**Background**

Order pickers in large warehouses spend much of their shift walking and pushing carts. We want a mobile picking robot that drives itself to the next shelf, meets a picker there, shows what to pick, and takes the goods to packing. It works among people all day. We plan 2,000 a year.

**Goals**

- Carry 36 kg of goods, with at least four orders kept apart. The picker loads it from behind.
- The goods carrier lifts off, and other carriers can be fitted at other heights.
- Drive at 1.3 m/s or more.
- Run 14 hours on a charge, and be ready for the next shift after an hour at the dock.
- Show a screen to a standing picker, who tilts it by hand. The screen's mount has the VESA 75 pattern.
- Stop for people in its path, and have a stop button within a standing picker's reach. ISO 3691-4 applies.

**Constraints**

- Footprint within 650 x 650 mm, height within 1,750 mm. It turns on the spot in a 1.2 m aisle.
- Empty mass, with the goods carrier, below 65 kg.
- Dry, dusty concrete floors with 5 % ramps and 6 mm sills.
- A hand leaning on the screen with 100 N does no damage.
- The existing dock has two plug noses, one above the other, about a centre 161 mm above the floor. Each needs a mouth 38 mm wide. It gives 28.6 V and 34 A.
- Batteries, computer and fuses are changed with the robot standing on its wheels.
- Build cost below 7,500 euros, with tooling paid back within two years' output.

The designer's answer:

**What the load does to a short base**

The hard part is 36 kg that a picker puts in from behind, on a base no longer than 650 mm. I expect goods to end up against the rear lips of the carrier. In a carrier 405 mm deep their centre would lie about 120 mm behind the robot's middle, and tip it back with 36 x 9.81 x 0.12 = 42 N m. Ramps and pulling away add to it. So the carrier is 305 mm deep. Its lips stand 100 mm further forward, the centre lies 20 mm behind the middle, and 36 x 9.81 x 0.02 = 7 N m remain.

To turn on the spot I put two driven wheels on one line through the middle. A steered wheel at one end would swing the other end across the aisle. The base is a 570 mm circle with two flats, 518 mm apart. With the front corners of carrier and shelf, the robot sweeps about 0.61 m as it turns.

Two wheels need casters. Two rigid ones would fail on a ramp: with the axle over the foot of a 5 % ramp, and the casters 192 mm ahead and 228 mm behind, the drive wheels would hang about 5 mm in the air. So the front caster is rigid and forms a three-point stance with the drive wheels, which keeps the lidar level. The rear one is sprung, on a link that gives 13 mm up and 6 mm down. Its spring gives 2.7 N m at a 47 mm lever, so about 58 N at the wheel.

Now the balance. I estimate 50 kg empty, with the centre of mass 68 mm ahead of the axle: 33 N m. The rear caster adds 58 x 0.228 = 13 N m, or 11 when it is swung round. Against 42 N m that would leave 4 N m, or 2 at worst. With the centre of mass some 0.54 m up, pulling away on a ramp takes 86 x 0.69 x 0.54 = 32 N m, so the lips must stand at least 30 / 353 = 0.085 m further forward. The 100 mm cost a quarter of the depth, and take off some 1.5 kg behind the axle, which I don't count. At worst they leave 33 + 11 - 7 = 37 N m at rest, and 5 on the ramp for my guesses. It is thin, and it decides the layout:

- Both batteries stand ahead of the axle. The same 9 kg behind it would cost 21 N m.
- Two steel blocks of 136 x 70 x 50 mm sit over the front caster. They give 12 N m, and without them the nose would lift as the robot pulls away on a ramp.

**Wheels and drive**

Loaded, at 86 kg, a 5 % ramp takes 42 N, rolling at 2 % takes 17 N, and pulling away at 0.2 m/s2 takes 17 N. On 152 mm wheels that is 2.9 N m each. I buy a 150 W brushless gear motor, 16:1, good for 6 N m and 15 peak. At 3,000 rpm it gives 1.49 m/s. Its brake holds 0.5 x 16 = 8 N m a wheel, far over what the ramp asks.

The gearbox shouldn't carry the wheel. A 20 mm C45 axle runs in two 6004 bearings, 24 mm apart, in a turned aluminium block. The wheel sits 32.5 mm outside the outer one. At 400 N a wheel the axle sees 13 N m, or 17 MPa, and the outer bearing 0.9 kN. The rim is die cast in A380 and the tyre moulded onto it; 4,000 a year should pay for both tools, which is to be costed.

**A mast over the lidar**

The picker needs the rear free, so mast and screen go to the front. The lidar must also be there, and look round at least half a circle. I put it in a slot 300 to 330 mm above the floor and let the mast stand above it. A die-cast coupling has its foot behind the lidar and its seat over it. The slot's back wall sweeps rearward, for a view of about 225 degrees.

The goods hang on this mast. With the load at the lips its spine takes about 100 N m at the lower end. That spine is an extruded 6063 box of 76 x 38 mm with a 6 mm rear wall. At the cable hole in its front wall that makes about 11 MPa. An extruded rail with two T-slots is screwed to its back, so other carriers fit at other heights. The shelf hangs there on a bracket of 8 mm plate.

The carrier has three levels and a divider, so six compartments. Moulding it would take large tools for one customer's layout. I cut and fold it from polypropylene sheet, which the cost aim favours. It stands between the shelf's upstands, with an elastic cord round its rear. A 60 N pull at its top would tip it, loaded, onto the picker, so a latch ties its top to the rail. It is a strip of 3 mm sheet, 28 mm wide, whose tongue drops into a slot in the carrier's top. A knurled screw clamps it to one of the T-slots; loosened, it slides up and frees the carrier. A 150 N pull, 21.5 mm below the screw, makes 3.2 N m and about 100 MPa at the screw's hole; the sheet yields at about 160. Latched, 60 N lean the whole robot on its rear stop, and the 150 N could overturn it: empty, 50 x 9.81 x 0.26 = 128 N m hold it against 150 x 1.22 = 183, so it needs a longer stance and more ballast, as neither alone fits well within 650 mm and 65 kg.

**Chassis and covers**

The chassis is a welded tub of 3 mm 5052 sheet with two 5 mm caster towers, a bulkhead and six webs. Laser and brake suit 2,000 a year and need no tools. In steel of the same gauge my estimate of 7 kg would become 20, and use up nearly all the mass allowed.

The covers, but for the thin flat side panels, are moulded, with 3 mm walls and draft. Each tool should earn its keep, so one side skirt serves left and right by a half turn, and one chin serves front and rear. Lower covers hang on slotted lugs under fixed stud heads. Magnets hold the side panels over the skirt screws.

**The screen**

A 25 mm square tube reaches back from the mast and rises 19 degrees. The tilt is held by friction: disc springs clamp two acetal bushes with 1.2 kN, for about 3.5 N m. A 15 N press at the lower edge and the screen's weight take some 3 of it, so with acetal's creep the hold is to be tested; a harder one turns the screen until it meets its stop. A gas spring or catch would cost more and do no better for so light a case. A 100 N hand on the lower edge, 474 mm from the root, puts 36 MPa in the tube, which yields at about 115 by its weld.

**Power, stopping and cables**

Two 13.5 V, 32 Ah lithium iron phosphate batteries in series hold 819 Wh, as their eight cells average 3.2 V. My budget is 55 W averaged over a shift. At the dock, 90 % of the charge takes 28.8 / 34 = 0.85 h, through five 10 A pins a pole.

Stop button, front bumper strip and lidar field go to a safety controller. Down a dusty ramp I count on only 0.2 m/s2 of braking, with nothing in hand: the 1.5 kg that the shallow carrier saves behind the axle also take some 28 N off the empty robot's drive wheels. That is to be tested. From 1.35 m/s it makes 4.6 m, and with reaction and margin the field is 4.9 m. It shrinks with speed. The lidar's field ends at 5 m, so the controller holds the robot to 1.35 m/s.

No cable crosses a joint that turns without end. The tablet's lead runs inside the arm to a socket at its root, so the arm comes off without opening the mast.

**Assembly and service**

Nuts are pressed into the chassis parts, which are then welded together. Casters, drives, modules, electronics tray and deck follow, then band, hood, mast and top shell. The shell goes on over the bare spine, so shelf, rail, arm and mast covers must come off before it does. Batteries slide out forward once the side skirts, front panel and chin are off. Computer, motor controller and the fuse block's fuses come out through a lid in the top; each battery's own fuse is on its front.

**Check**

- 36 kg: met by estimate for goods 0.21 m deep, with everything at the lips and 5 N m to spare as it pulls away on a ramp; to be tested there. The nose lifts when slope and acceleration reach 37 / (86 x 0.54) = 0.8 m/s2. A ramp takes 0.49, so the controller pulls away there at 0.2. Beyond the 0.8 the robot leans on the rear stop until it next brakes. The link has no damper. Leaning also lifts the lidar's field, by 0.29 m at its end, and goods under 0.18 m deep use up the 5 N m: both stay open until ballast or lips change. Creep of the carrier's floors is to be tested.
- Four orders: met, six. Removable carrier: met. Other heights: met for the fixing, but 0.2 m up, 36 kg take those 5 N m too, so each height's load is to be worked out.
- 1.3 m/s: not shown. The motors would give 1.49, but the lidar's field only allows 1.35, if the 0.2 m/s2 of braking holds; else it needs a longer field.
- 14 hours: missed by calculation, and to be tested. 737 Wh usable at 55 W gives 13.4 h; at 60 W it would be 12.3. With 4 W more for the rear lidar, the batteries must hold 37 Ah, for 852 / 59 = 14.4 h when new; what ageing takes must be added. Their bay is full, so the case can't grow: whether such a pack is sold, and whether the draw stays at 59 W, is to be checked.
- Charging: not shown. 51 minutes need all 34 A to the end; whether the batteries take that, over their one-hour rate, is to be asked of their maker. With 37 Ah it takes 33.3 / 34 = 0.98 h, too near the hour to count as met, so that is to be tested.
- Screen: met, centre about 1.44 m high, 25 degrees of tilt one way and 27 the other, VESA 75.
- Stop button: met from the side, at 1.45 m. From behind it lies 0.51 m in, past the screen; if trials fail there, a second one is needed. Stopping for people ahead: to be tested. The bumper strip covers only the front 120 degrees. Stopping for people behind: missed, and ISO 3691-4 with it; its other demands are to be tested. Nothing senses the picker there as the robot turns or backs: a second safety lidar must look there, at some cost. Its place, its slot in the covers and its fields are to be worked out, and so is a safety controller with a fourth sensor circuit, as all three are taken.
- Footprint: met, under 560 mm over the cord and 574 mm long. Height: met, about 1,560 mm. Turning: met, 0.61 m.
- Mass: met by estimate, 50 kg; to be weighed, since the balance hangs on it.
- 5 % ramps: drive torque met; grip in dust to be tested.
- Dust: not shown. Air slots in the floor lead to a bare motor controller board, which needs a coating or filter.
- 6 mm sills: met only rolling, and to be tested. From rest against the edge the tyres would need a friction of about 0.9, so the controller backs off 0.3 m and takes the sill at 0.5 m/s. The robot then has 0.5 x 86 x 0.25 = 11 J, and to lift all of it by 6 mm takes 86 x 9.81 x 0.006 = 5 J. It may back off only while a rear lidar watches, so until there is one that case is missed.
- Hand on the screen: met for the arm. The tilt stop, where the same push makes about 2 kN, is to be tested. With the load at the lips the push takes 100 x 0.28 = 28 of the 37 N m that keep the robot off its rear stop, which leaves 9 to spare. A level push at its middle could tip the empty robot forward, 100 x 1.44 = 144 N m against 50 x 9.81 x 0.124 = 61: missed, until the mount yields sooner, at some 40 N, or both stance and ballast grow.
- Dock: met on size and current, with 38 mm mouths about 161 mm and 50 A of pins; docking to be tested.
- Service on its wheels: met.
- Cost and tooling: not costed, and due before release. Sheet metal without tools, covers used twice and the folded carrier serve it.

To the buyer: the model that follows still lacks the rear lidar and the 37 Ah batteries. Both hold up its release, the lidar because people could be hurt without it. So does the stance, as the empty robot could be tipped over.

design.py (build123d, millimetres) builds the pieces and their assembly, and ends with product, the parts list, where each made piece names the folder of its shop programs. Its other words: bodies: what moves as one, the first standing still; joins: how the copies of a body hold; joints: a tree, each at 0 in the pose drawn; stops: copies that meet at the end of a range; couples: gears, screws, belts and cables; rolls: how it runs on the floor; springs: their two ends; cables: drawn only; order: each copy with the way it comes from, and how far; show: about six seconds of the product at work; along: threaded on before the wire is fixed; carries: the load of its use; yearly: how many are made in a year; spec: the ratings, loads, sizes and flows of such a product; drives: what moves each axis; tools: tool points with their payload; unit: two parts of one bought reducer or screw. Part 1 of 5:

FILE: design.py
"""Warehouse picking robot: a two-wheel base with casters, a mast with a tablet, and a tote array on a shelf. The front is -y."""

import functools
import math

from build123d import *


def tan(degrees):
    return math.tan(math.radians(degrees))


def polar(r, degrees):
    return r * math.cos(math.radians(degrees)), r * math.sin(math.radians(degrees))


def both_x(*points):
    """The points and their twins across the centre plane."""
    return [(side * p[0], *p[1:]) for p in points for side in (1, -1)]


def four(x, y):
    return both_x((x, y), (x, -y))


# Base
BASE_R, BASE_FLAT, BASE_BLEND = 285, 259, 90  # the plan is a circle with two flats and blended corners
SKIRT_Z, BAND_Z, SLOT_Z, COWL_Z, NECK_Z = 23, 275, 300, 330, 518  # lower edges of skirt, band, lidar slot, cowl and mast
WALL, SEAM = 3, 0.8  # wall of the covers and gap between them
DRAFT = 1.5
WHEEL_D, WHEEL_W = 152, 31
AXLE_Z, WHEEL_X = WHEEL_D / 2, BASE_FLAT - WHEEL_W / 2
SHEET, SHEET_R = 3, 3  # chassis sheet and its inside bend radius
FLOOR_Z, DECK_Z = 29, 268  # undersides
FLOOR_TOP, DECK_TOP = FLOOR_Z + SHEET, DECK_Z + SHEET
CLEAR = {3: 3.4, 4: 4.5, 5: 5.5, 6: 6.6, 8: 9}  # clearance holes, ISO 273
PITCH = {3: 0.5, 4: 0.7, 5: 0.8, 6: 1, 8: 1.25}

# Skirt, panels and lights
SKIRT_ROWS = [(13, 272), (80, 280), (170, 284), (285, 285)]  # height and radius: the skirt tucks in toward the floor
SHIELD_W, SHIELD_Z, SHIELD_FULL = 240, 71, 2.4  # half width, lowest point and fullness of the black panels
CHIN_SEAM = [(210, 13), (215, 60), (214, 88), (205, 112), (184, 146)]  # x and z
ARCH_R, ARCH_X = 83, 226
TUCK_Z, TUCK_R = 54, 40  # below this height the flats of the skirt roll under
BADGE_W, BADGE_TOP, BADGE_Z, BADGE_T = 86, 265, 170, 1  # the white side panel: half width, top, bottom, thickness
LIGHT_TIP, LIGHT_OUT, LIGHT_HEEL, LIGHT_KNEE, LIGHT_Z = 123, 231, 227, 168, (234, 266)
LENS_RIM, LENS_T = 3.5, 2  # the rim that is bonded behind the panel
CAMERA_X, CAMERA_Z, CAMERA_DISH, CAMERA_HOLE, CAMERA_FLOOR = 98, 250, (38, 29), 17, -257
PORT_W, PORT_H, PORT_Z = 63, 118, 161
LUG_W, LUG_END, LUG_EDGE, LUG_DRAFT = 18, 9, 10, 0.55  # slotted lugs that hold the covers; deck and floor end 10 past their screws
# The base covers come off with the robot on its wheels: their lugs slide under the fixed heads of studs. A side panel lifts off its magnets and bares
# the screws of its skirt, the skirts hide the screws of the front and rear panel, and a panel holds its chin by the tabs
PANEL_STUDS, CHIN_STUDS, SKIRT_STUDS = both_x((52, -255), (221, -139)), both_x((100, -235), (172, -186)), [(196, 122), (196, -122)]
STUD_H, STUD_SCREW_L, STUD_LUG_T, SIDE_LUG_T = 6, 5, 2.7, 2.2
PANEL_SCREW, SKIRT_SCREWS = (-150, 195), both_x((66, 251)) + [(0, 180)]  # y and z; they run along x into the tub's walls
PILLAR, SKIRT_WELL, PANEL_MAGNET = (7, 40, 8), 12, (10, 2)  # a skirt's screw goes into a pillar (across flats, length, threads), and a magnet sits on its head
CHIN_TABS, CHIN_TAB = both_x((55, 73), (140, 97)), (25, 26, 1.8)  # x and z; width, height and thickness

# Band, lidar hood and bumper strip
BAND_WELLS = both_x((182, -108), (196, 88)) + [(0, 254)]
WELL_D = 15
LIDAR_Y = -242
HOOD_WALL = [(112, -197), (262, -118)]  # the slot's back wall sweeps back so that the lidar sees 225 degrees
HOOD_FOOT, HOOD_SCREWS = 22, both_x((142, -166), (222, -124))
SWITCH_X, SWITCH_Z, SWITCH_D, SWITCH_GRIP = 239, 315, 16, WALL + 0.1  # the lit main switch, at one end of the slot
STRIP_Z, STRIP_D, STRIP_ANGLE = 286, 9, 60
STRIP_CAP = (16, 7, 5)  # its end caps: height, how far they stand out, degrees
STRIP_LEAD, STRIP_HOLE = STRIP_ANGLE - STRIP_CAP[2] / 2 - 90, 13  # its lead and plug pass through the band behind one cap
BOSS_D, PILOT_D = 8.4, 3.3  # bosses for 4.2 mm thread-forming screws

# Top shell; it goes on over the bare spine, so the shelf, the arm and the mast covers come off before it does
NECK_R, NECK_FLAT = 275, 247  # the outer wall leans in to this plan at the mast joint
COWL_FLANK = [(120, 522), (126, 491), (138, 461), (160, 429), (191, 397), (224, 376), (255, 358), (275, 347)]  # x and z of the shoulders
COWL_DECK = [(-198, 522), (-195, 470), (-187, 432), (-172, 406), (-148, 389), (-83, 375), (32, 365), (170, 359), (295, 355)]  # y and z of the deck
CHAMFER_Y, CHAMFER_RIM, CHAMFER_SLOPE = -40, (325, 341), 21  # the cone that bevels the rear rim: its centre, a radius and height on it, its slope
SHELL_R, MAST_R = 8, 6  # the edges of the shell and of the mast
TRAY_Z, TRAY_RIM_Z, TRAY_LEAN = 296, 366, 16  # floor, and how far the walls lean
TRAY_FRONT, TRAY_BACK, TRAY_R, TRAY_CORNER = (130, -100), (186, 150), 237, 34
TRAY_FLOOR = -(TRAY_RIM_Z - TRAY_Z) * tan(TRAY_LEAN)  # the floor lies this far inside the rim
TRAY_OPENING, LID_H = TRAY_FLOOR - 28, 10  # the opening under the lid lies this far inside the rim
CURB = (2.4, 6.5)  # thickness and height: it keeps a spill of 0.13 l out of the opening while that drains
DRAIN, DRAIN_D, DRAIN_BORE, DRAIN_Z, DRAIN_HOLE = (-52, 193), 11, 7, 266, 16  # a spout through the deck, over a hole in the rear caster's roof
TRAY_SCREWS, LID_SCREW = both_x((88, -66), (141, 122)), (0, 177)
LID_PULL, LID_PULL_Y = (60, 2.8, 14), 197  # a rib to lift the lid by: length, thickness, height
FITTINGS, FITTING_SEAT, FITTING_Z, FITTING_D = both_x((198, 0)), 56, 358, 36
FITTING_H, FITTING_NECK = 13, (4, 7)
FITTING_POCKET, FITTING_POCKET_Y = (20, 6, 3), 10.5  # two in each head: length, width, depth
WINDOW_W, WINDOW_H, WINDOW_Z = 76, 38, 465
LAMP_Z, LAMP_D, LAMP_GRIP = 412, 16, 2.2
LAMP_Y = -BASE_R + (LAMP_Z - SLOT_Z) * (BASE_R - NECK_R) / (NECK_Z - SLOT_Z) + 1.4
RECESS_T = 0.6  # depth of the shallow fields in the fronts of shell and mast
COWL_FIELD, COWL_FIELD_FULL = (87, 337, 430), 2.8  # the arch round the lamp: half width, foot and top; its fullness
NOTCH_W, NOTCH_Y = 100, -175  # where the rail and the shelf bracket pass
NOTCH_SLOT = (14, 13)  # a round-ended slot in its lower edge: width and reach
POST_D, POST_TAP = 12, 15
LIDAR_W, LIDAR_BODY, LIDAR_HEAD = 50, 32, (42, 36, 38)  # head: diameter below, above, height
FOOT_X, FOOT_Y = 106, (-188, -116)  # foot of the mast coupling

# Mast covers
MAST_BACK, MAST_TOP, MAST_CROWN = -198, 1429, 7
MAST_ROWS = [(NECK_Z + SEAM, 121, -275), (700, 111, -270), (1050, 95, -263), (1440, 78, -256)]  # height, half width, front
MAST_FIELD, MAST_FIELD_Z = (168, 186, 66), 626  # width, height and corner radius; its middle
MAST_SCREWS = both_x(*[(58, z) for z in (565, 830, 1090, 1345)])
MAST_BOSS = 14
MAST_COVER_SCREWS = both_x((17, 1310))
STOP_Y, STOP_HOLE, STOP_SEAT, STOP_GRIP = -224, 16.2, 1428, 2.75
STOP_RIB_X, STOP_RIB_T = 17, 2.3  # two ribs take a blow on the button to the front wall and the spine
MAST_GATES = both_x((MAST_ROWS[2][1] - WALL / 2, MAST_ROWS[2][0]))  # on the rims of the front cover
RAIL_W, RAIL_TONGUE, RAIL_Z = 76, 44, (412, 1290)
ARM_FOOT, ARM_Z = 56, 1360

# Chassis: a tub with two caster towers, a bulkhead and six webs, welded, and a screwed deck
CLINCH = {3: (4.2, 6.3, 1.5), 4: (5.4, 7.9, 2), 5: (6.4, 8.7, 2), 6: (8.7, 11, 4)}  # self-clinching nuts: hole, body, height
STANDOFF_D = {3: 4.2, 4: 7.1}  # holes of self-clinching standoffs
BEND = SHEET + SHEET_R  # from the start of a square bend to its outside
TUB_X, TUB_R, TUB_Y, TUB_TOP_Y, TUB_RIM_X = 212, 266, 160, 110, 250  # outside of the walls, floor radius, half length below and above, rim
TUB_SHOULDER = (210, 240)  # the walls narrow between these heights
TUB_WINDOWS, TUB_WINDOW = (-62, 62), (84, 20, 231)  # cable ways to the side bays: their y; width, height and z
DECK_SCREWS = four(234, 50)
CASTER_Y, CASTER_D, CASTER_W, CASTER_HUB = 210, 75, 25, 32
THICK, THICK_R = 5, 6  # sheet of the towers and the port bracket, and its inside bend radius
THICK_BEND = THICK + THICK_R
TOWER_X, TOWER_Y, TOWER_TOP_Y, TOWER_RIM_X = 75, (-129, -245), (-141, -205), 108  # inside of the wings, back and tips, the top flanges
TOWER_SCREWS = both_x((95, -172), (95, -150))
TOWER_WINDOW, TOWER_HOLE = (96, 28, 238), (-176, 205, 50)  # ways for the cables
ROOF_Y, ROOF_LIP = (-141, -245), 16
CROSS_Y, CROSS_H, CROSS_TAB, WELD_GAP = 143, 110, (144, 30), 0.6  # the webs between the rear tower and the walls: middle, height, x and width of the tab, gap at the wall
FRONT_ROOF_Z, REAR_ROOF_Z = 100, 108
CASTER_BOLTS = four(34, 26)
RECESS_Y = 145  # where the casters' openings in the floor begin
BULKHEAD_Y, BULKHEAD_POST = -41, (36, 200)  # its front face; width and height of the posts that the battery straps hook into
KEEL_X = 64.5  # two webs carry the mast's load from the front tower to the bulkhead; two more like them guide the batteries
WEIGHT, WEIGHT_Z, WEIGHT_SCREW_X, WEIGHT_HOLE = (136, 70, 50), (137, 187), 50, 7.5  # two steel blocks in the front tower, over the caster
DECK_R, DECK_HATCH = 270, [(98, -54), (127, 124)]  # the corners of the hatch under the tray lid
LIGHT_ANGLE, LIGHT_TAB_R, LIGHT_TAB_W, LIGHT_TAB_H = 42, 240, 92, 26
LIGHT_BOARD, LIGHT_BOARD_HOLES = (86, 22), [(-38, 0), (38, 0)]
BOARD_T, BOARD_CORNER, STANDOFF_H = 1.6, 2, 10
UNDERLIGHTS, UNDERLIGHT_SLOT = both_x((140, 164)), (62, 18)
CAMERA_TAB_Y, CAMERA_BODY, CAMERA_SCREW = -216, (30, 18), 9  # where the tab's bend starts; width and depth; screws either side
# The lidar stands on a plate under a slot in the deck, and drops out with its cables once the front panel and the port are off
LIDAR_SLOT, LIDAR_PLATE, LIDAR_PLATE_Y = (53, -192), (84, 38), -235  # the slot's width and end
LIDAR_SCREWS, LIDAR_PLATE_SCREWS = both_x((19, LIDAR_Y)), both_x((35.5, -226))
MAST_WAY, LIDAR_WAY, BUMPER_WAY = (0, -152), (0, -203), (172, -50)
DECK_WAYS = [(MAST_WAY, 25), (BUMPER_WAY, 20)]  # cable holes, each with a bush that passes a plug
ISOLATOR_AT, ISOLATOR, ISOLATOR_STUD = (40, 158), (30, 36), 8  # under the tray lid; its barrel's diameter and length; its terminals either side of the middle

# Batteries and electronics
# The batteries stand ahead of the axle, where they balance the load, and slide out forward once the front panel and chin are off
BATTERY, BATTERY_PLAY = (98, 155, 185), 0.8  # in all, between the tower and its guide
BATTERY_AT = (TOWER_X + THICK + (BATTERY_PLAY + BATTERY[0]) / 2, BULKHEAD_Y - BATTERY[1] / 2)
BATTERY_FUSE_Z, BATTERY_GRIP_Z, BATTERY_PLUG_Z = 40, 85, 140  # on a battery's front
BATTERY_GRIP, BATTERY_SOCKET, BATTERY_PLUG = (70, 22, 24), (16, 30, 12), (22, 40, 14)  # width, height and depth
STRAP_T, STRAP_W, STRAP_SCREW, STRAP_TONGUE = 2, 24, (106, -218), 4  # the tongue stands this far out of the bulkhead
PAD_T, PAD_GAP = 6, 4  # the foam under a strap, free and squeezed
SHELF_POSTS, E_TRAY_Z = both_x((45, -58), (122, 116)), 155
E_TRAY = [(72, -68), (72, -36), (132, -36), (132, 126)]  # half of its outline
E_TRAY_TOP = E_TRAY_Z + SHEET
MOTOR_SLOT, MOTOR_SLOT_AT = (150, 20), (19, 4)
CONTROLLER, CONTROLLER_AT = (170, 100), (19, 70)
CONTROLLER_HOLES = four(80, 45) + [(0, 45), (0, -45)]
CONTROLLER_PLUGS = {"phases": 62, "brake": 40, "encoder": 22}  # along the front edge, on each motor's side of the middle
POWER_PLUG_Y, BUS_PLUG_Y, PLUG_H, LIGHT_PLUG_X = 23, -30, 3.5, 24  # on the controller's short edge; height of the wires; on a light board's lower edge
CONTROL_PLUG, RESISTOR_PLUG, UPRIGHT_PLUG_H = (0, -28), (41, 44), 7  # these two are plugged from above
EAR, SOCKET, SOCKET_PITCH = 7, (10, 3, 8), 14  # from a module's body to its screws; width, depth and height of its sockets
# A module's size is its length, width, height, sockets in a row, and how far its ears lie off the middle
TRAY_MODULES = {  # they lie under the hatch, all but a corner of the fuse block, as the controller does: size; x, y, turn
    "Computer": ((140, 40, 84, 8, 6), (0, -30, 0)),
    "Fuse block": ((104, 40, 22, 7, 0), (-94, 58, 90)),
}
BAY_MODULE_AT = (62, 192)  # y and z
BAY_MODULES = {  # on the outside of the tub's walls, behind the skirts: size; the signs of x and y
    "Terminal block": ((88, 24, 20, 6, 0), (1, -1)),
    "Safety controller": ((84, 50, 36, 5, 0), (1, 1)),
    "Sensor converter": ((64, 42, 24, 3, 0), (-1, -1)),
    "Light converter": ((64, 42, 24, 3, 0), (-1, 1)),
}
WEB_MODULE_L, WEB_MODULE_AT, WING_MODULE_AT, IMU_Z = 60, (160, 65), (210, 100), 142  # x and height over the floor; y and z
WEB_MODULES = {  # on the rear webs, behind the rear panel: size; the sign of x
    "Contactor": ((WEB_MODULE_L, 44, 40, 3, 0), 1),
    "Charge switch": ((WEB_MODULE_L, 44, 24, 3, 0), -1),
}
TOWER_MODULES = {  # on the rear tower's wings, and inside it: size; the sign of x
    "Braking resistor": ((60, 30, 18, 1, 0), 1),
    "Battery monitor": ((60, 44, 24, 4, 0), -1),
    "Inertial sensor": ((24, 20, 12, 1, 0), 0),
}
DECK_MODULES = {"Radio": ((44, 26, 14, 1, 0), (-40, 148))}  # under the tray lid
MODULES = TRAY_MODULES | BAY_MODULES | WEB_MODULES | TOWER_MODULES | DECK_MODULES
COMPUTER_ROWS, SAFETY_ROWS = (-12, 2), (10, 26)  # both rows of these two point up: y on the computer, height on the safety controller
FUSE_PITCH = 14
MAXI_FUSE, BLADE_FUSE = (29.2, 8.9, 21.6, 8, 0.8, 12.7, 16.3), (19.1, 5.1, 12.5, 5.2, 0.65, 6.5, 9.3)  # ISO 8820-3: the body's width, thickness, height; a blade's too; pitch
FUSE_SIZES = (MAXI_FUSE, BLADE_FUSE, BLADE_FUSE)

# Charge port
PORT_FACE, PORT_BACK, PORT_WALL = -284, -271.5, 2.5
PORT_MOUTH, PORT_THROAT, PORT_DIVIDER = (38, 40), (10, 33), 4  # width and reach from the middle of the cavities
BAR_Y, BAR, BAR_Z, BAR_SCREW, BAR_LUG = -260.5, (54, 33, 4), 18.5, (22, -5.5), (13, 7)  # contact bars
PIN_D, PIN_PITCH, PIN_REACH = 4, 6, 7
PORT_SCREWS, PORT_EARS = [(x, PORT_Z + z) for x, z in four(41, 24)], (96, 66)
PORT_MAGNETS = both_x((18.5, PORT_Z + 41.5), (18.5, PORT_Z - 41.5)) + [(0, PORT_Z - 49)]
MAGNET, MAGNET_SKIN = (10, 5), 1  # some 45 N in all through this skin, against the 10 N of the pins
IR_WINDOW, IR_Z = (14, 4), PORT_Z + 49
PORT_DIMPLES, PORT_DIMPLE = [(x, PORT_Z + z) for x, z in four(24.5, 36)], (3.5, 0.5)  # diameter and depth
BRACKET_Y, BRACKET_W, BRACKET_TOP, BRACKET_FOOT, BRACKET_SCREWS = -247, 132, 202, (24, 30), both_x((54, -220))
SMALL_BOSS, SMALL_PILOT = 6, 2.3  # bosses for 2.9 mm thread-forming screws

# Drive: gear motor, bearing block, axle, hub and wheel along x
BEARING = (20, 42, 12)  # 6004
GEAR_X, GEAR_D, GEAR_PCD, GEAR_SHAFT, RATIO = 160, 60, 52, (12, 23), 16  # the gearbox's face; its shaft: diameter and reach
GEAR_L, MOTOR_D, MOTOR_L, BRAKE_D, BRAKE_L, ENCODER_D, ENCODER_L = 52, 57, 60, 46, 25, 40, 13
BLOCK_D, BLOCK_FLANGE, BLOCK_FLANGE_T, BLOCK_PCD, BLOCK_LIP = 62, 96, 8, 82, 3
BLOCK_L = TUB_X + BLOCK_FLANGE_T - GEAR_X
SPACER_D, SPACER_L = 26, 12
OUTER_BEARING_X = GEAR_X + BLOCK_L - BLOCK_LIP - BEARING[2]
INNER_BEARING_X = OUTER_BEARING_X - SPACER_L - BEARING[2]
BLOCK_GROOVE = (44.5, 1.85)  # DIN 472 for 42 mm
CIRCLIP_T, END_PLAY = 1.75, 0.2
AXLE_X, COLLAR_D, AXLE_TAP = GEAR_X + 5, 25, 18
HUB_X = OUTER_BEARING_X + BEARING[2] + SPACER_L
HUB_D, HUB_FLANGE, HUB_FLANGE_T, HUB_PILOT, HUB_PCD = 34, 60, 10, 30, 46
RIM_D, RIM_W, RIM_T, RIM_RIB, RIM_WEB = 106, 27, 4, (3, 4), (2, 7)  # the web lies this far outside the wheel's middle
RIM_OPENINGS, RIM_OPENING = 6, (31, 44, 9)  # inner and outer radius, width of the spokes
RIM_BOSS, RIM_STEP, RIM_RELIEF, RIM_SPOKE_RIB = 34.5, 46, 3, 3  # on its outer face: a boss, the radius of a step, their height, and the width of the ribs between the bolts
HUB_FACE, HUB_END = WHEEL_X + RIM_WEB[0], WHEEL_X + RIM_WEB[1] - 0.5
AXLE_L = HUB_END - 0.5 - AXLE_X
HUB_KEY, HUB_KEY_X, HUB_KEY_DEPTH = (6, 16), 239, (3.5, 2.8)  # DIN 6885: width and length; depth in shaft and hub
GEAR_KEY, GEAR_KEY_X, GEAR_KEY_DEPTH = (4, 14), GEAR_X + 12, 2.5

# Casters, about their swivel axis
TRAIL, CASTER_PLATE = 18, (84, 68, 2.5)
SWIVEL_BEARING, SWIVEL_GAP = (12, 28, 8), 6  # 6001, and the sleeve between the two
SWIVEL_D, SWIVEL_FLANGE, SWIVEL_FLANGE_T, SWIVEL_LIP = 36, 70, 8, 3
SWIVEL_SCREWS = [polar(28, a) for a in (45, 135, 225, 315)]
SWIVEL_Z = REAR_ROOF_Z - SWIVEL_FLANGE_T
SWIVEL_STACK = 2 * SWIVEL_BEARING[2] + SWIVEL_GAP
SWIVEL_GROOVE, SWIVEL_CLIP_T, SWIVEL_MOUTH = (29.4, 1.3), 1.2, 3.5  # DIN 472 for 28 mm; the lower bearing lies this deep
FORK_Z, FORK_X, FORK_Y = 93, 20.4, (-56, 18)  # underside of the crown, inside of the legs, ends of the crown
LINK_X, LINK_WEB_Z = CASTER_HUB / 2, (32, 47)
PIVOT, STOP_ARM, STOP_WAY = (TRAIL - 47, 64), 22, 135  # y and z; where the stop pin lies from it
LINK_RANGE = [-8, 15]  # rated for 5 % ramps (13.3 at the foot; the wheel hangs for a moment at the crest) and 6 mm sills (-7.6 to 8.4), which it takes rolling
STOP_PIN = (PIVOT[0] + polar(STOP_ARM, STOP_WAY)[0], PIVOT[1] + polar(STOP_ARM, STOP_WAY)[1])
CASTER_PIN_D, CLIP_GROOVE, BUSH = 8, (7, 0.95), (10, 15, 4)  # DIN 6799 size 7; the bush: outside, flange, length
WIRE_D, COIL_D, COIL_PITCH, COIL_TURNS, SPRING_LEG_WAY = 4, 22.5, 4.3, 6, 35
SPRING_PRELOAD = 35  # 7 of these degrees seat the coil on its arbor: 58 N at the wheel, 80 N at the stop. The coil is drawn centred
LINK_WEB_Y = PIVOT[0] - (COIL_D + WIRE_D) / 2
ARBOR_D, ARBOR_L, KINGPIN_TAP, KINGPIN_COLLAR = 16.5, CASTER_HUB - 0.6, 13, (26, 3)

# Mast: coupling, spine and rail
SPINE_W, SPINE_Y, SPINE_Z, SPINE_WALL, SPINE_BACK = 76, (-239, MAST_BACK - WALL), (350, 1388), 3, 6
SPINE_PORTS, PORT_BOSS, PORT_TAP = both_x((30.5, SPINE_Y[0] + 7.5), (30.5, SPINE_Y[1] - 7.5)), 12.5, 22
STOP_LEAD_Z, ARM_SOCKET_D = 1230, 16
SPINE_WAYS = [(SPINE_Y[1], 399, 20), (SPINE_Y[1], ARM_Z, ARM_SOCKET_D), (SPINE_Y[0], 424, 16), (SPINE_Y[0], STOP_LEAD_Z, 16)]  # cable holes: wall, height, diameter
CLIP_Z, CLIP_D, CLIP_W, CLIP_T, CLIP_SCREW_X = 1280, 4, 10, 1.2, 10  # a P-clip on the front wall carries the stop button's lead
CLIP_SCREW, CLIP_GRIP = (CLIP_SCREW_X, CLIP_Z), 2 * CLIP_T + 0.2
CAST_T, WEB_T, WEB_LEAN, SEAT_X, SEAT_FRONT = 7, 6, 3, 52, -248
CHEEK_X, CHEEK_T, CHEEK_TOP, CHEEK_NOSE = 45, 4, 392, 22
RAIL_T, RAIL_SLOT_X, T_SLOT, RAIL_GROOVE = 12, 24, (6.2, 3, 11.6, 9.75), (13, 7)  # T-slot 6: opening, lip, width, depth
RAIL_FACE, RAIL_RELIEF_X, RAIL_SCREWS = MAST_BACK + RAIL_T, 33, [(0, z) for z in (430, 500, 690, 880, 1070, 1260)]
DEPTH_CAMERA, DEPTH_SCREWS = (66, 24, 20), [(0, WINDOW_Z + 18), (0, WINDOW_Z - 18)]

# Tablet arm and tablet
ARM_W, ARM_WALL, ARM_RISE, ARM_L, ARM_TIP, ARM_WAY = 25, 2, 19, 342, 10, 74  # root to pivot; past the pivot; the cable leaves this far before it
ARM_FOOT_T, ARM_FOOT_HOLE, ARM_SCREWS = 6, 20, four(20, 20)
ARM_ROOT = (0, SPINE_Y[1] + ARM_FOOT_T, ARM_Z)
TABLET_PIVOT, TABLET_TILT = (0, ARM_ROOT[1] + polar(ARM_L, ARM_RISE)[0], ARM_Z + polar(ARM_L, ARM_RISE)[1]), 20
PLATE, PLATE_T, PLATE_Y, VESA = (110, 114), 2, 16.5, 75  # from the pivot to the plate; VESA 75
PLATE_RELIEF = (56, 5)  # in its lower edge
CLEVIS_W, FRICTION_D, FRICTION_T = 24, 20, 1.6
FRICTION_SPIGOT, FRICTION_GRIP = (10, 7), 0.08  # each friction bush is pressed through the tube's wall and carries the spacer
ARM_PLUG, ARM_PLUG_NOSE = (9, 16), (7, 8)  # the small end of the tablet's lead passes case, grommet, arm and foot
DISC, DISC_CONE = (6.2, 12.5, 0.7), 0.1  # DIN 2093 A, and what is left of its cone as fitted: two nested ones clamp with 1.2 kN, for 3.5 N m of friction
ARM_SPACER = (FRICTION_SPIGOT[0] + 0.2, 20, ARM_W - 2 * ARM_WALL - 0.2)  # inside the tube, round the bolt
TILT_SWING = math.degrees(math.atan2(ARM_W / 2, ARM_TIP) - math.acos((PLATE_Y - PLATE_T) / math.hypot(ARM_W / 2, ARM_TIP)))  # until the clevis meets the tip of the arm
TILT_RANGE = [round(ARM_RISE - TABLET_TILT + way * TILT_SWING, 1) for way in (-1, 1)]
CASE, CASE_R, CASE_TOP, CASE_WALL, CASE_BACK_H, CASE_FRONT_H = (178, 256), 10, 82, 2.5, 10, 9
TABLET, SCREEN = (156, 243, 7.5), (142, 214)
GASKET_T, GASKET_GAP = 2, 1.4  # the foam between screen and bezel, free and squeezed
TABLET_Z = CASE_BACK_H + CASE_FRONT_H - CASE_WALL - GASKET_GAP - TABLET[2]
TABLET_Y = (TABLET[1] - CASE[1]) / 2 + CASE_WALL + 1  # it lies against the top of the case, with room for its plug below
TABLET_RIBS, USB_C, USB_PLUG = both_x((40, TABLET_Y + TABLET[1] / 2 + 0.3)), (8.3, 6.5, 2.5), (12, 6, 4.4, 20)  # the plug's width, its thickness below and behind the tablet, its length
TABLET_KEY, TABLET_LENS = (50, 16, 4.5), (TABLET_Y - 118, 5)  # ways to its power key (x, width, height) and for its front camera, which reads codes (y, diameter)
CASE_SCREWS, CASE_WAY, CASE_WAY_SIZE = four(81.5, 100), (0, 33), (14, 28)
CASE_LUG_X, CASE_LUG = -70, (11, 12, 3)  # at one lower corner: width, reach, thickness

# Tote shelf and tote array
SHELF_Z, SHELF_X, SHELF_END = 452, 254, 141
SHELF_FRONT = [(198, 468), (112, 500)]  # x and z of the upstand that is bolted to the rail
SHELF_SIDE, SHELF_LIP = [(-165, 466), (-50, 486), (10, 486), (105, 466)], (150, 468)
CORD_HOLE = (-20, 476)
SHELF_SCREWS, BRACKET_BOLTS = both_x((RAIL_SLOT_X, 486)), both_x((RAIL_SLOT_X, 440))
ARMS_T, ARMS_R, ARMS_X, ARMS_Z, ARMS_ANGLE, ARMS_L, ARMS_TIP = 8, 12, 32, 412, 60, 340, 12  # the bracket under the shelf
TOTE_X, TOTE_Y, TOTE_Z, TOTE_T = 243, (-176, 129), (SHELF_Z + SHEET, 1220), 3
TOTE_FLAP, TOTE_HANDLE, TOTE_FLOORS = 76, (100, 36, -28), (700.5, 971.5)
TOTE_FLANGE, TOTE_LIP, TOTE_SPLIT = 20, 45, 0  # flanges, the lip that keeps goods in, where the divider's half slots end
TOTE_TABS, TOTE_RIVET = both_x((200, 50), (60, 70)), (130, 30)  # x and width; x and drop below the floor
LATCH, LATCH_SCREW, LATCH_SLOT = (28, 28, 30, 8), (RAIL_SLOT_X, 1240), (34, 12)  # its width, height, reach and tongue; x and z; the slot for the tongue in the tote's top

# Standard parts
CAP_HEAD = {3: (5.5, 3, 2.5), 4: (7, 4, 3), 5: (8.5, 5, 4), 6: (10, 6, 5), 8: (13, 8, 6)}  # ISO 4762: diameter, height, key
BUTTON_HEAD = {3: (5.7, 1.65, 2), 4: (7.6, 2.2, 2.5), 6: (10.5, 3.3, 4), 8: (14, 4.4, 5)}  # ISO 7380
BUTTON_FLANGE = {3: (6.9, 0.7), 4: (9.4, 0.8)}  # ISO 7380-2: diameter, thickness
EDGE_STRIP = (1, 3)  # thickness, and how far it laps the sheet
BUSH_HEAD = 1.2  # of a snap bush, and its wall
PAN_HEAD = {2.9: (5.5, 2.4), 4.2: (8, 3.5)}
LOCK_NUT = {6: (10, 5.2, 7), 8: (13, 6.8, 9.2)}  # ISO 7040: across flats, hexagon, height
BLIND_RIVET_D = 5  # body diameter
BLIND_RIVET_GRIP = 2 * TOTE_T  # stack that it is drawn set in
BLIND_RIVET_HEAD = 10.5  # head diameter
BLIND_RIVET_RIM = 0.73  # thickness of the head's rim, over the sheet
BLIND_RIVET_CROWN = 2.1  # height of the head over the sheet
BLIND_RIVET_SINK = 0.0  # depth of the 120 degree countersink, 0 for a dome head
BLIND_RIVET_BULB = 7.2  # diameter of the set blind end
BLIND_RIVET_MANDREL = 2.95  # mandrel diameter
ARM_GROMMET_HOLE = 16  # hole in the panel
ARM_GROMMET_T = 2  # panel thickness
ARM_GROMMET_BORE = 13  # bore, for the cable and its small plug
ARM_GROMMET_OD = 20  # flange diameter
ARM_GROMMET_F = 2  # flange thickness, each side
ARM_GROMMET_H = 6  # height over all
ARM_GROMMET_SKIN = 0  # skin that closes the bore at the outer face, 0 if open
STOP_HEAD, STOP_RISE, STOP_TRAVEL = (34, 9), 19, 4
PILLAR_TOP, SKIRT_SEAT = TUB_X + PILLAR[1], BASE_FLAT - BADGE_T - PANEL_MAGNET[1] - BUTTON_HEAD[4][1]  # both faces of the floor of a skirt's well


LOW = (Align.CENTER, Align.CENTER, Align.MIN)
HIGH = (Align.CENTER, Align.CENTER, Align.MAX)
FROM_EDGE = (Align.CENTER, Align.MIN)


def level(z):
    return Plane.XY.offset(z)


def across(y):
    """The plane at y, drawn in x and z; its normal is -y."""
    return Plane.XZ.offset(-y)


def along(x):
    """The plane at x, drawn in y and z; its normal is +x."""
    return Plane.YZ.offset(x)


def block(x, y, z):
    """A box between the limits x, y and z."""
    return Solid.make_box(x[1] - x[0], y[1] - y[0], z[1] - z[0], Plane((x[0], y[0], z[0])))


def pegs(plane, points, d, height, draft=0.0, mode=Mode.ADD):
    """Round bosses or holes that rise from a plane, d across at the plane, narrowing by the draft."""
    way, end = plane.z_dir * math.copysign(1, height), d / 2 - abs(height) * tan(draft)
    seats = [Plane(plane.from_local_coords(p), z_dir=way) for p in points]
    for peg in [Solid.make_cone(d / 2, end, abs(height), s) if draft else Solid.make_cylinder(d / 2, abs(height), s) for s in seats]:
        add(peg, mode=mode)


def holes(plane, points, d, depth, draft=0.0):
    pegs(plane, points, d, depth, draft, Mode.SUBTRACT)


def drafted(plane, outline, height, draft=DRAFT):
    """A prism that rises from the plane and narrows by the draft; outline(grow) gives its sketch."""
    return Solid.make_loft([(p * outline(grow)).face().outer_wire() for p, grow in ((plane, 0), (plane.offset(height), -abs(height) * tan(draft)))], ruled=True)


def rounded(width, height, r, centre=(0, 0)):
    """The outline of a rounded rectangle, for drafted()."""

    def outline(grow):
        with BuildSketch() as sketch, Locations(centre):
            RectangleRounded(width + 2 * grow, height + 2 * grow, r + grow)
        return sketch.sketch

    return outline


def oval(width, height, centre=(0, 0)):
    """The outline of an oval with round ends, for drafted()."""

    def outline(grow):
        with BuildSketch() as sketch, Locations(centre):
            SlotOverall(max(width, height) + 2 * grow, min(width, height) + 2 * grow, rotation=90 * (height > width))
        return sketch.sketch

    return outline


def turned(*profile):
    """The solid that a half section (radius, z) sweeps about z."""
    return Solid.revolve(Face(Wire.make_polygon([(r, 0, z) for r, z in profile])), 360, Axis.Z)


def fold(flat, at, way, length, angle, t=SHEET, r=SHEET_R):
    """Adds a bend to the sheet that lies on the plane flat, at the edge whose middle is at and which faces way. Returns the flange's plane: x along the bend, y away from it."""
    out = flat.from_local_coords(polar(1, way)) - flat.origin
    edge = Plane(flat.from_local_coords(at), x_dir=out.cross(flat.z_dir), z_dir=flat.z_dir)
    hinge = Axis(edge.from_local_coords((0, 0, t + r if angle > 0 else -r)), edge.x_dir * math.copysign(1, angle))
    corners = [edge.from_local_coords((x, 0, z)) for x, z in ((-length / 2, 0), (length / 2, 0), (length / 2, t), (-length / 2, t))]
    add(Solid.revolve(Face(Wire.make_polygon(corners)), abs(angle), hinge))
    origin = hinge.position + (edge.origin - hinge.position).rotate(Axis((0, 0, 0), hinge.direction), abs(angle))
    return Plane(origin, x_dir=edge.x_dir, z_dir=edge.z_dir.rotate(Axis((0, 0, 0), hinge.direction), abs(angle)))


def flange(plane, width, leg, t=SHEET, corner=3):
    """Adds a plain flange with rounded corners on the plane that fold() returned."""
    with BuildSketch() as outline:
        Rectangle(width, leg, align=FROM_EDGE)
        fillet(outline.vertices().group_by(Axis.Y)[-1], corner)
    extrude(plane * outline.sketch, amount=t, dir=plane.z_dir)


def base_plan(r, flat, blend):
    with BuildSketch() as plan:
        Circle(r)
        Rectangle(2 * flat, 3 * r, mode=Mode.INTERSECT)
        fillet(plan.vertices(), blend)
    return plan.sketch


@functools.cache
def hull(inset=0.0):
    """The skirt's body, or what lies that far inside it."""
    return Solid.make_loft([(level(z) * base_plan(r - inset, BASE_FLAT - inset, BASE_BLEND - inset)).face().outer_wire() for z, r in SKIRT_ROWS])


@functools.cache
def hull_wall(outer=0.0, inner=WALL):
    return (hull(outer) & block((-300, 300), (-300, 300), (SKIRT_Z, BAND_Z - SEAM / 2))) - hull(inner)


def shield_points(half, top, bottom, full):
    """One side of a shield, from its top corner to its lowest point."""
    return [(half * math.cos(a) ** (2 / full), top - (top - bottom) * math.sin(a) ** (2 / full)) for a in map(math.radians, (0, 8, 20, 33, 46, 59, 72, 83))] + [(0, bottom)]


def wrapped(points, closed_below):
    """What a symmetric outline on the front of the skirt (x, z) cuts out along the radii."""
    wires = []
    for depth in (100, 300):
        side = [Vector(depth * x / math.sqrt(BASE_R**2 - x**2), -depth, z) for x, z in points]
        other = [Vector(-p.X, p.Y, p.Z) for p in side]
        if closed_below:
            wires.append(Wire([Edge.make_spline(side), Edge.make_line(side[-1], other[-1]), Edge.make_spline(other[::-1]), Edge.make_line(other[0], side[0])]))
        else:
            wires.append(Wire([Edge.make_spline(side + other[-2::-1], parameters=list(range(2 * len(side) - 1))), Edge.make_line(other[0], side[0])]))
    return Solid.make_loft(wires, ruled=True)


@functools.cache
def shield_zone(grow=0.0):
    return wrapped(shield_points(SHIELD_W + grow, BAND_Z + 1, SHIELD_Z - grow, SHIELD_FULL), False)


@functools.cache
def chin_zone(grow=0.0):
    return wrapped([(x + grow, z) for x, z in CHIN_SEAM], True)


def lug(seat, t):
    """A lug that lies on the plane seat, and reaches along its x from a screw at its origin to a cover's wall. It tapers, and its slot is open inward, so it needs no slide."""
    reach, slot, taper = 75, CLEAR[4] / 2, tan(LUG_DRAFT)
    with BuildPart() as part:
        with BuildSketch():
            Polygon((-LUG_END, 1 - LUG_W / 2), (reach, -1 - LUG_W / 2), (reach, 1 + LUG_W / 2), (-LUG_END, LUG_W / 2 - 1), align=None)
            Circle(slot, mode=Mode.SUBTRACT)
            Polygon((-LUG_END, -slot - 0.3), (0, -slot), (0, slot), (-LUG_END, slot + 0.3), align=None, mode=Mode.SUBTRACT)
        extrude(amount=2 * WALL, both=True)
        split(bisect_by=Plane((0, 0, t), z_dir=(taper, 0, -1)))
        split(bisect_by=Plane((LUG_EDGE - 4, 0, 0), z_dir=(taper, 0, 1)))
    return (seat.location * part.part) & hull(WALL / 2)


def stud_lug(stud, way, z, side):
    """It lies above (1) or below the chassis face at z, and its cover lies toward way."""
    return lug(Plane((*stud, z), x_dir=(*polar(1, way), 0), z_dir=(0, 0, side)), STUD_LUG_T)


def lug_notches(screws):
    """Squares off the edge of the sheet being sketched, where the lugs of the front and rear covers cross it."""
    with Locations(*[Location((way * x, way * (y - LUG_EDGE)), 90 + 90 * way) for x, y in screws for way in (1, -1)]):
        RectangleRounded(LUG_W + 44, 60, 2, align=FROM_EDGE, mode=Mode.SUBTRACT)


def light_outline(grow):
    low, high = LIGHT_Z[0] - grow, LIGHT_Z[1] + grow
    out = min(grow, 0.6)
    with BuildSketch() as outline:
        with BuildLine():
            edge = Polyline((LIGHT_TIP - 2 * grow, high), (LIGHT_OUT + out, high), (LIGHT_HEEL + out, low), (LIGHT_KNEE, low))
            TangentArc(edge @ 1, edge @ 0, tangent=(-1, 0))
        make_face()
        fillet(outline.vertices().group_by(Axis.Y)[-1] + outline.vertices().group_by(Axis.Y)[0].sort_by(Axis.X)[-1:], 2)
    return outline.sketch


def light_zone(grow, draft):
    """The prism of a light along y, true to size at the panel."""
    return drafted(across(-270), lambda g: light_outline(grow + g + 50 * tan(draft)), -125, draft)


def camera_dish(grow):
    """The dish in front of a camera, which opens toward the light beside it."""
    floor = Wire.make_circle(CAMERA_HOLE / 2 + 2 + grow / 2, across(CAMERA_FLOOR + grow).shift_origin((CAMERA_X, CAMERA_FLOOR + grow, CAMERA_Z)))
    mouth = Wire.make_ellipse(CAMERA_DISH[0] / 2 + 11 + grow * 1.6, CAMERA_DISH[1] / 2 + 4 + grow, across(-276).shift_origin((CAMERA_X + 11, -276, CAMERA_Z)))
    return Solid.make_loft([floor, mouth], ruled=True)


@functools.cache
def panel():
    """What the front and rear panels share: the shield, the openings of two lights, four lugs on the deck and two on the tub's walls."""
    with BuildPart() as part:
        add(hull_wall() & shield_zone())
        opening = light_zone(0, -0.6)
        add([opening, opening.mirror(Plane.YZ)], mode=Mode.SUBTRACT)
        add([stud_lug(stud, -90, DECK_TOP, 1) for stud in PANEL_STUDS])
        add([lug(Plane((side * TUB_X, *PANEL_SCREW), x_dir=(0, -1, 0), z_dir=(side, 0, 0)), SIDE_LUG_T) for side in (1, -1)])
    return part.part


def make_rear_panel():
    return panel()


def make_front_panel():
    with BuildPart() as part:
        add(panel())
        for side in (camera_dish, lambda grow: camera_dish(grow).mirror(Plane.YZ)):
            add(side(WALL - 1) & hull(WALL / 2) & block((-LIGHT_TIP - 1, LIGHT_TIP + 1), (-300, 0), (0, DECK_Z)))
            add(side(0), mode=Mode.SUBTRACT)
        holes(across(CAMERA_FLOOR - 1), both_x((CAMERA_X, CAMERA_Z)), CAMERA_HOLE, -6, -DRAFT)
        add(drafted(across(-290), oval(PORT_W + 0.6, PORT_H + 0.6, (0, PORT_Z)), -20, -DRAFT), mode=Mode.SUBTRACT)
    return part.part


@functools.cache
def make_left_light_lens():
    with BuildPart() as lens:
        add(hull_wall(0, WALL + LENS_T) & light_zone(-0.4, -0.6))
        add(hull_wall(WALL, WALL + LENS_T) & light_zone(LENS_RIM, 0.6))
        add(hull(WALL - 0.4) & light_zone(-3.5, -0.6), mode=Mode.SUBTRACT)
    return lens.part


def make_right_light_lens():
    with BuildPart() as lens:
        add(make_left_light_lens())
        mirror(about=Plane.YZ, mode=Mode.REPLACE)
    return lens.part


def chin_tab(x, z, grow=0.0, draft=DRAFT):
    """The prism of a tab along y."""
    return drafted(across(-math.sqrt(BASE_R**2 - x**2) - 3), rounded(CHIN_TAB[0] + 2 * grow, CHIN_TAB[1] + 2 * grow, 3, (x, z)), -30, draft)


def make_chin_cover():
    with BuildPart() as chin:
        add((hull_wall() & chin_zone()) - shield_zone(SEAM))
        add([stud_lug(stud, -90, FLOOR_Z, -1) for stud in CHIN_STUDS])
        for at in CHIN_TABS:
            add((chin_tab(*at) & hull(WALL)) - hull(WALL + CHIN_TAB[2]))
    return chin.part


def badge_outline(grow=0.0):
    """A shield of true arcs: flanks, two corners and a flat foot."""
    half, top, foot = BADGE_W + grow, BADGE_TOP + grow, BADGE_Z - grow
    with BuildSketch() as outline:
        with BuildLine():
            flank = RadiusArc((half, top), (half - 24, foot), 230)
            Polyline(flank @ 1, (24 - half, foot))
            RadiusArc((24 - half, foot), (-half, top), 230)
            Line((-half, top), flank @ 0)
        make_face()
        fillet(outline.vertices().group_by(Axis.Y)[0], 48 + grow)
        fillet(outline.vertices().group_by(Axis.Y)[-1], 3 + grow)
    return outline.sketch


def tuck(inset):
    """What the roll under a flat takes away, to that far inside it."""
    x, r = BASE_FLAT + 0.2 - TUCK_R, TUCK_R - inset
    with BuildPart() as corner:
        with BuildSketch(across(200)):
            with Locations((x, TUCK_Z)):
                Rectangle(2 * TUCK_R, r - 1, align=(Align.MIN, Align.MAX))
                Circle(r, mode=Mode.SUBTRACT)
        extrude(amount=400)
    return corner.part


def make_side_skirt():
    with BuildPart() as skirt:
        add(((hull() & block((150, 300), (-300, 300), (SKIRT_Z, BAND_Z - SEAM / 2))) - tuck(0)) - (hull(WALL) - tuck(WALL + 0.4)))
        for zone in (shield_zone(SEAM), chin_zone(SEAM)):
            add([zone, zone.rotate(Axis.Z, 180)], mode=Mode.SUBTRACT)
        well = drafted(along(BASE_FLAT + 2), oval(2 * ARCH_R + 2 * WALL - 1, 4 * ARCH_R + 2 * WALL - 1, (0, AXLE_Z - ARCH_R)), ARCH_X - BASE_FLAT - 2, DRAFT / 2)
        add((well & hull(WALL / 2) & block((0, 300), (-300, 300), (SKIRT_Z, 300))) - tuck(WALL / 2))
        add(drafted(along(ARCH_X - 1), oval(2 * ARCH_R - 1.4, 4 * ARCH_R - 1.4, (0, AXLE_Z - ARCH_R)), BASE_FLAT - ARCH_X + 3, -DRAFT / 2), mode=Mode.SUBTRACT)
        extrude(along(BASE_FLAT - BADGE_T) * badge_outline(0.4), amount=2 * BADGE_T, dir=(1, 0, 0), mode=Mode.SUBTRACT)
        add([stud_lug(stud, 0, FLOOR_Z, -1) - tuck(WALL / 2) for stud in SKIRT_STUDS])
        pegs(along(PILLAR_TOP), SKIRT_SCREWS, SKIRT_WELL + 4, BASE_FLAT - WALL + 0.5 - PILLAR_TOP, -DRAFT)
        holes(along(SKIRT_SEAT), SKIRT_SCREWS, SKIRT_WELL, BASE_FLAT - SKIRT_SEAT, -DRAFT)
        holes(along(PILLAR_TOP), SKIRT_SCREWS, CLEAR[4] + 0.5, WALL)
    return skirt.part


def make_side_panel():
    with BuildPart() as badge:
        extrude(badge_outline(), amount=BADGE_T, dir=(0, 0, 1))
    return badge.part


def band_body(inset):
    return drafted(level(BAND_Z + SEAM / 2 - inset), lambda g: base_plan(BASE_R - inset + g, BASE_FLAT - inset + g, BASE_BLEND - inset + g), SLOT_Z - BAND_Z - SEAM / 2)


def band_openings():
    """Ways through the band's plate for the lidar, the mast coupling and the tray."""
    outlines = [rounded(LIDAR_W + 2, LIDAR_W + 2, 5, (0, LIDAR_Y)), rounded(2 * FOOT_X + 6, FOOT_Y[1] - FOOT_Y[0] + 3, 6, (0, sum(FOOT_Y) / 2)), lambda g: tray_outline(-12 + g)]
    return [drafted(level(SLOT_Z + 1), outline, -WALL - 2) for outline in outlines]


def band_blank():
    """The band as it is moulded."""
    with BuildPart() as band:
        add(band_body(0))
        fillet(band.edges().group_by(Axis.Z)[-1], 1.5)
        add(band_body(WALL), mode=Mode.SUBTRACT)
        pegs(level(SLOT_Z - 1), BAND_WELLS, WELL_D + 2, DECK_TOP - SLOT_Z + 1, DRAFT)
        holes(level(SLOT_Z), BAND_WELLS, WELL_D - 3, DECK_TOP + WALL - SLOT_Z, DRAFT)
        holes(level(DECK_TOP), BAND_WELLS, CLEAR[4], WALL)
        pegs(level(SLOT_Z - 1), HOOD_SCREWS, BOSS_D, -13, 1)
        holes(level(SLOT_Z), HOOD_SCREWS, PILOT_D, -12, 0.5)
        add(band_openings(), mode=Mode.SUBTRACT)
        holes(level(SLOT_Z), FITTINGS, POST_D + 4, -WALL, DRAFT)
        holes(level(SLOT_Z), [BUMPER_WAY], DECK_WAYS[1][1] + 4, -WALL, DRAFT)
    return band.part


def strip_hole():
    """The mouth of the drilled hole for the bumper strip's lead; its normal points in."""
    return Plane((*polar(BASE_R, STRIP_LEAD), STRIP_Z), z_dir=(*polar(-1, STRIP_LEAD), 0))


def make_band():
    with BuildPart() as band:
        add(band_blank())
        holes(strip_hole(), [(0, 0)], STRIP_HOLE, 2 * WALL)
    return band.part


def make_bumper_strip():
    face = BASE_R - (STRIP_Z - BAND_Z - SEAM / 2) * tan(DRAFT)
    with BuildPart() as strip:
        with BuildSketch(Plane.XZ):
            with Locations((face, STRIP_Z)):
                Circle(STRIP_D / 2)
                Rectangle(STRIP_D, 2 * STRIP_D, rotation=DRAFT, align=(Align.MIN, Align.CENTER), mode=Mode.INTERSECT)
        revolve(axis=Axis.Z, revolution_arc=2 * STRIP_ANGLE)
        height, proud, arc = STRIP_CAP
        for start in (0, 2 * STRIP_ANGLE - arc):
            with BuildSketch(Plane.XZ.rotated((0, 0, start))), Locations(Location((face, STRIP_Z), DRAFT)):
                RectangleRounded(2 * proud, height, 4)
                Rectangle(proud, height, align=(Align.MIN, Align.CENTER), mode=Mode.INTERSECT)
            revolve(axis=Axis.Z, revolution_arc=arc)
    return strip.part

def behind_hood(depth, z0, z1, draft=0.0):
    """All that lies more than depth behind the face of the slot's back wall."""
    (x0, y0), (x1, y1) = HOOD_WALL
    slope = (y1 - y0) / (x1 - x0)

    def outline(grow):
        back = depth - grow
        knee, end = x0 - back * math.tan(math.atan(slope) / 2), y1 + back * math.hypot(1, slope)
        with BuildSketch() as plan:
            Polygon((knee, y0 + back), (x1, end), (x1, 0), (-x1, 0), (-x1, end), (-knee, y0 + back), align=None)
            fillet(plan.vertices().group_by(Axis.Y)[0], 60 - back)
        return plan.sketch

    return drafted(level(z0), outline, z1 - z0, draft)


def hood_blank():
    """The lidar hood as it is moulded."""
    with BuildPart() as hood:
        add(block((-300, 300), (-300, -60), (SLOT_Z, COWL_Z + WALL)) & cowl_wall_body(WALL + 0.5))
        add(block((-300, 300), (-300, 0), (SLOT_Z - 1, COWL_Z)) - behind_hood(0, SLOT_Z - 1, COWL_Z + 1, -DRAFT), mode=Mode.SUBTRACT)
        add(behind_hood(WALL, SLOT_Z + WALL, COWL_Z + WALL + 1, -DRAFT), mode=Mode.SUBTRACT)
        add(behind_hood(WALL + HOOD_FOOT, SLOT_Z - 1, SLOT_Z + WALL + 1, -DRAFT), mode=Mode.SUBTRACT)
        add(drafted(level(SLOT_Z - 1), rounded(2 * FOOT_X + 8, 60, 2, (0, FOOT_Y[0] + 27.5)), WALL + 2, -DRAFT), mode=Mode.SUBTRACT)
        holes(level(SLOT_Z), HOOD_SCREWS, CLEAR[4] + 0.3, WALL)
        holes(level(COWL_Z), [(0, LIDAR_Y)], LIDAR_HEAD[1] + 4, WALL)
    return hood.part


def switch_seat():
    """The face of the slot's back wall at the main switch; its normal points out."""
    (x0, y0), (x1, y1) = HOOD_WALL
    run, out = Vector(x1 - x0, y1 - y0).normalized(), Vector(y1 - y0, x0 - x1).normalized()
    foot = Vector(x0, y0, SLOT_Z - 1) + run * (SWITCH_X - x0) / run.X
    up = Vector(0, 0, 1) + out * tan(DRAFT)
    return Plane(foot + up * (SWITCH_Z - foot.Z), x_dir=run, z_dir=run.cross(up))


def make_lidar_hood():
    with BuildPart() as hood:
        add(hood_blank())
        holes(switch_seat().offset(1), [(0, 0)], SWITCH_D, -WALL - 2)
    return hood.part


def offset_curve(points, inset):
    """The points of a curve that lies inset to the right of the spline through these."""
    line = Edge.make_spline([Vector(*p) for p in points])
    spots = [line.param_at_point(p) for p in points]
    return [tuple(line @ s + (line % s).rotate(Axis.Z, -90) * inset)[:2] for s in spots]


@functools.cache
def cowl_wall_body(inset):
    rows = ((SLOT_Z - 12, BASE_R, BASE_FLAT), (NECK_Z + 4, NECK_R, NECK_FLAT))
    return Solid.make_loft([(level(z) * base_plan(r - inset, flat - inset, BASE_BLEND - inset)).face().outer_wire() for z, r, flat in rows], ruled=True)


@functools.cache
def cowl(inset=0.0):
    """The top shell's body without its tray, or what lies that far inside it: the outer wall cut by the shoulders, the deck and the rear bevel."""
    flank, deck, top = offset_curve(COWL_FLANK, inset), offset_curve(COWL_DECK, inset), NECK_Z + 2
    with BuildPart() as body:
        add(cowl_wall_body(inset))
        with BuildSketch(across(300)):
            with BuildLine():
                Spline(*flank)
                Polyline(flank[-1], (flank[-1][0], 250), (0, 250), (0, 530), (flank[0][0], 530), flank[0])
            make_face()
            mirror(about=Plane.YZ)
        extrude(amount=600, mode=Mode.INTERSECT)
        with BuildSketch(along(-300)):
            with BuildLine():
                Spline(*deck)
                Polyline(deck[-1], (deck[-1][0], 250), (-300, 250), (-300, 530), (deck[0][0], 530), deck[0])
            make_face()
        extrude(amount=600, mode=Mode.INTERSECT)
        r, z = CHAMFER_RIM[0], CHAMFER_RIM[1] - inset * math.hypot(1, tan(CHAMFER_SLOPE))
        with BuildSketch(across(CHAMFER_Y)):
            Polygon((r - 100, z + 100 * tan(CHAMFER_SLOPE)), (r + 30, z - 30 * tan(CHAMFER_SLOPE)), (r + 30, 400), (r - 100, 400), align=None)
        revolve(axis=Axis((0, CHAMFER_Y, 0), (0, 0, 1)), revolution_arc=180, mode=Mode.SUBTRACT)
        split(bisect_by=level(top), keep=Keep.BOTTOM)
        fillet(body.edges().filter_by(lambda e: COWL_Z < min(v.Z for v in e.vertices()) < NECK_Z), SHELL_R - inset)
    return body.part


def tray_outline(grow):
    """The rim of the sunken tray."""
    (x0, y0), (x1, y1) = TRAY_FRONT, TRAY_BACK
    with BuildSketch() as outline:
        with BuildLine():
            Polyline((-x1, y1), (-x0, y0), (x0, y0), (x1, y1))
            ThreePointArc((x1, y1), (0, TRAY_R), (-x1, y1))
        make_face()
        offset(amount=grow or 0.001, kind=Kind.INTERSECTION)
        fillet(outline.vertices(), max(TRAY_CORNER + grow, 8))
    return outline.sketch


@functools.cache
def tray_room(grow=0.0):
    with BuildPart() as room:
        add(drafted(level(TRAY_Z - grow), lambda g: tray_outline(TRAY_FLOOR + grow * 0.75 + g), 100, -TRAY_LEAN))
        fillet(room.edges().group_by(Axis.Z)[0], 6 + grow)
    return room.part


def fitting_seat(at, grow=0.0):
    return Solid.make_cone(FITTING_SEAT / 2 - 4 + grow * 0.7, FITTING_SEAT / 2 + 4 + grow * 1.1, 20 + grow, Plane((*at, FITTING_Z - grow)))


def arch_outline(grow):
    half, foot, top = COWL_FIELD
    side = shield_points(half + 1 + grow, foot - grow, top + 1 + grow, COWL_FIELD_FULL)
    with BuildSketch() as outline:
        with BuildLine():
            arch = Spline(*side, *[(-x, z) for x, z in side[-2::-1]])
            Line(arch @ 1, arch @ 0)
        make_face()
    return outline.sketch


def cowl_face_cuts():
    """What the front slide forms: the window, the arched field, and the hole of the power button with its flat seat."""
    mouth = Plane((0, -295, LAMP_Z), z_dir=(0, 1, 0))
    window = drafted(across(-295), oval(WINDOW_W + 1, WINDOW_H + 1, (0, WINDOW_Z)), -30)
    field = drafted(across(-295), arch_outline, -40, 3) - cowl_wall_body(RECESS_T)
    return window, field, Solid.make_cylinder(LAMP_D / 2, 24, mouth) + Solid.make_cone(LAMP_D / 2 + 3, LAMP_D / 2 + 2.3, LAMP_Y + 295, mouth)


def lidar_notch():
    return drafted(level(SLOT_Z - 20), rounded(600, 200, 4, (0, HOOD_WALL[1][1] - 102)), COWL_Z - SLOT_Z + 20, 3)


def rail_notch():
    width, reach = NOTCH_SLOT
    slot = drafted(level(RAIL_Z[0] - 26), oval(width, 2 * reach, (0, NOTCH_Y)), 144, -3)
    return drafted(level(RAIL_Z[0] - 22), rounded(NOTCH_W, 30, 3, (0, NOTCH_Y - 15)), 140, -3) + slot


def tray_opening():
    return drafted(level(TRAY_Z - WALL), lambda g: tray_outline(TRAY_OPENING + g), WALL + CURB[1], -DRAFT)


def make_top_shell():
    with BuildPart() as shell:
        add(cowl() & block((-300, 300), (-300, 300), (SLOT_Z, NECK_Z)))
        add(cowl(WALL), mode=Mode.SUBTRACT)
        add(tray_room(WALL) & cowl(WALL / 2))
        for at in FITTINGS:
            add(fitting_seat(at, WALL) & cowl(WALL / 2))
            add(fitting_seat(at), mode=Mode.SUBTRACT)
        add(tray_room(), mode=Mode.SUBTRACT)
        fillet(shell.edges(Select.NEW), 4)
        add(drafted(level(TRAY_Z), lambda g: tray_outline(TRAY_OPENING + CURB[0] + g), CURB[1]))
        add(tray_opening(), mode=Mode.SUBTRACT)
        pegs(level(TRAY_Z - WALL), [DRAIN], DRAIN_D, DRAIN_Z - TRAY_Z + WALL, 1)
        holes(level(TRAY_Z), [DRAIN], DRAIN_BORE, DRAIN_Z - TRAY_Z, 1)
        holes(level(TRAY_Z), TRAY_SCREWS, CLEAR[4] + 0.5, -WALL)
        holes(level(FITTING_Z), FITTINGS, CLEAR[6] + 0.5, -WALL)
        add([lidar_notch(), rail_notch(), *cowl_face_cuts()], mode=Mode.SUBTRACT)
    return shell.part


def make_tray_lid():
    with BuildPart() as lid:
        add(drafted(level(TRAY_Z), lambda g: tray_outline(TRAY_FLOOR - 5.5 + g), LID_H, 3))
        fillet(lid.edges().group_by(Axis.Z)[-1], 1.5)
        add(drafted(level(TRAY_Z), lambda g: tray_outline(TRAY_FLOOR - 8 + g), LID_H - WALL, 3), mode=Mode.SUBTRACT)
        pegs(level(TRAY_Z + LID_H - 1), [LID_SCREW], WELL_D + 1, 1 - LID_H - WALL, DRAFT)
        holes(level(TRAY_Z + LID_H), [LID_SCREW], WELL_D - 4, -LID_H, DRAFT)
        holes(level(TRAY_Z), [LID_SCREW], CLEAR[4], -WALL)
        add(drafted(level(TRAY_Z + LID_H), oval(*LID_PULL[:2], (0, LID_PULL_Y)), LID_PULL[2], 1))
    return lid.part


def make_neck_window():
    with BuildPart() as window:
        add((cowl_wall_body(0.5) - cowl_wall_body(WALL + 1)) & drafted(across(-270), oval(WINDOW_W - 0.6, WINDOW_H - 0.6, (0, WINDOW_Z)), 15))
        add((cowl_wall_body(WALL) - cowl_wall_body(WALL + 1.6)) & drafted(across(-280), oval(WINDOW_W + 9, WINDOW_H + 9, (0, WINDOW_Z)), -20))
        add(cowl_wall_body(WALL - 0.3) & drafted(across(-262), oval(WINDOW_W - 5, WINDOW_H - 5, (0, WINDOW_Z)), 20), mode=Mode.SUBTRACT)
    return window.part
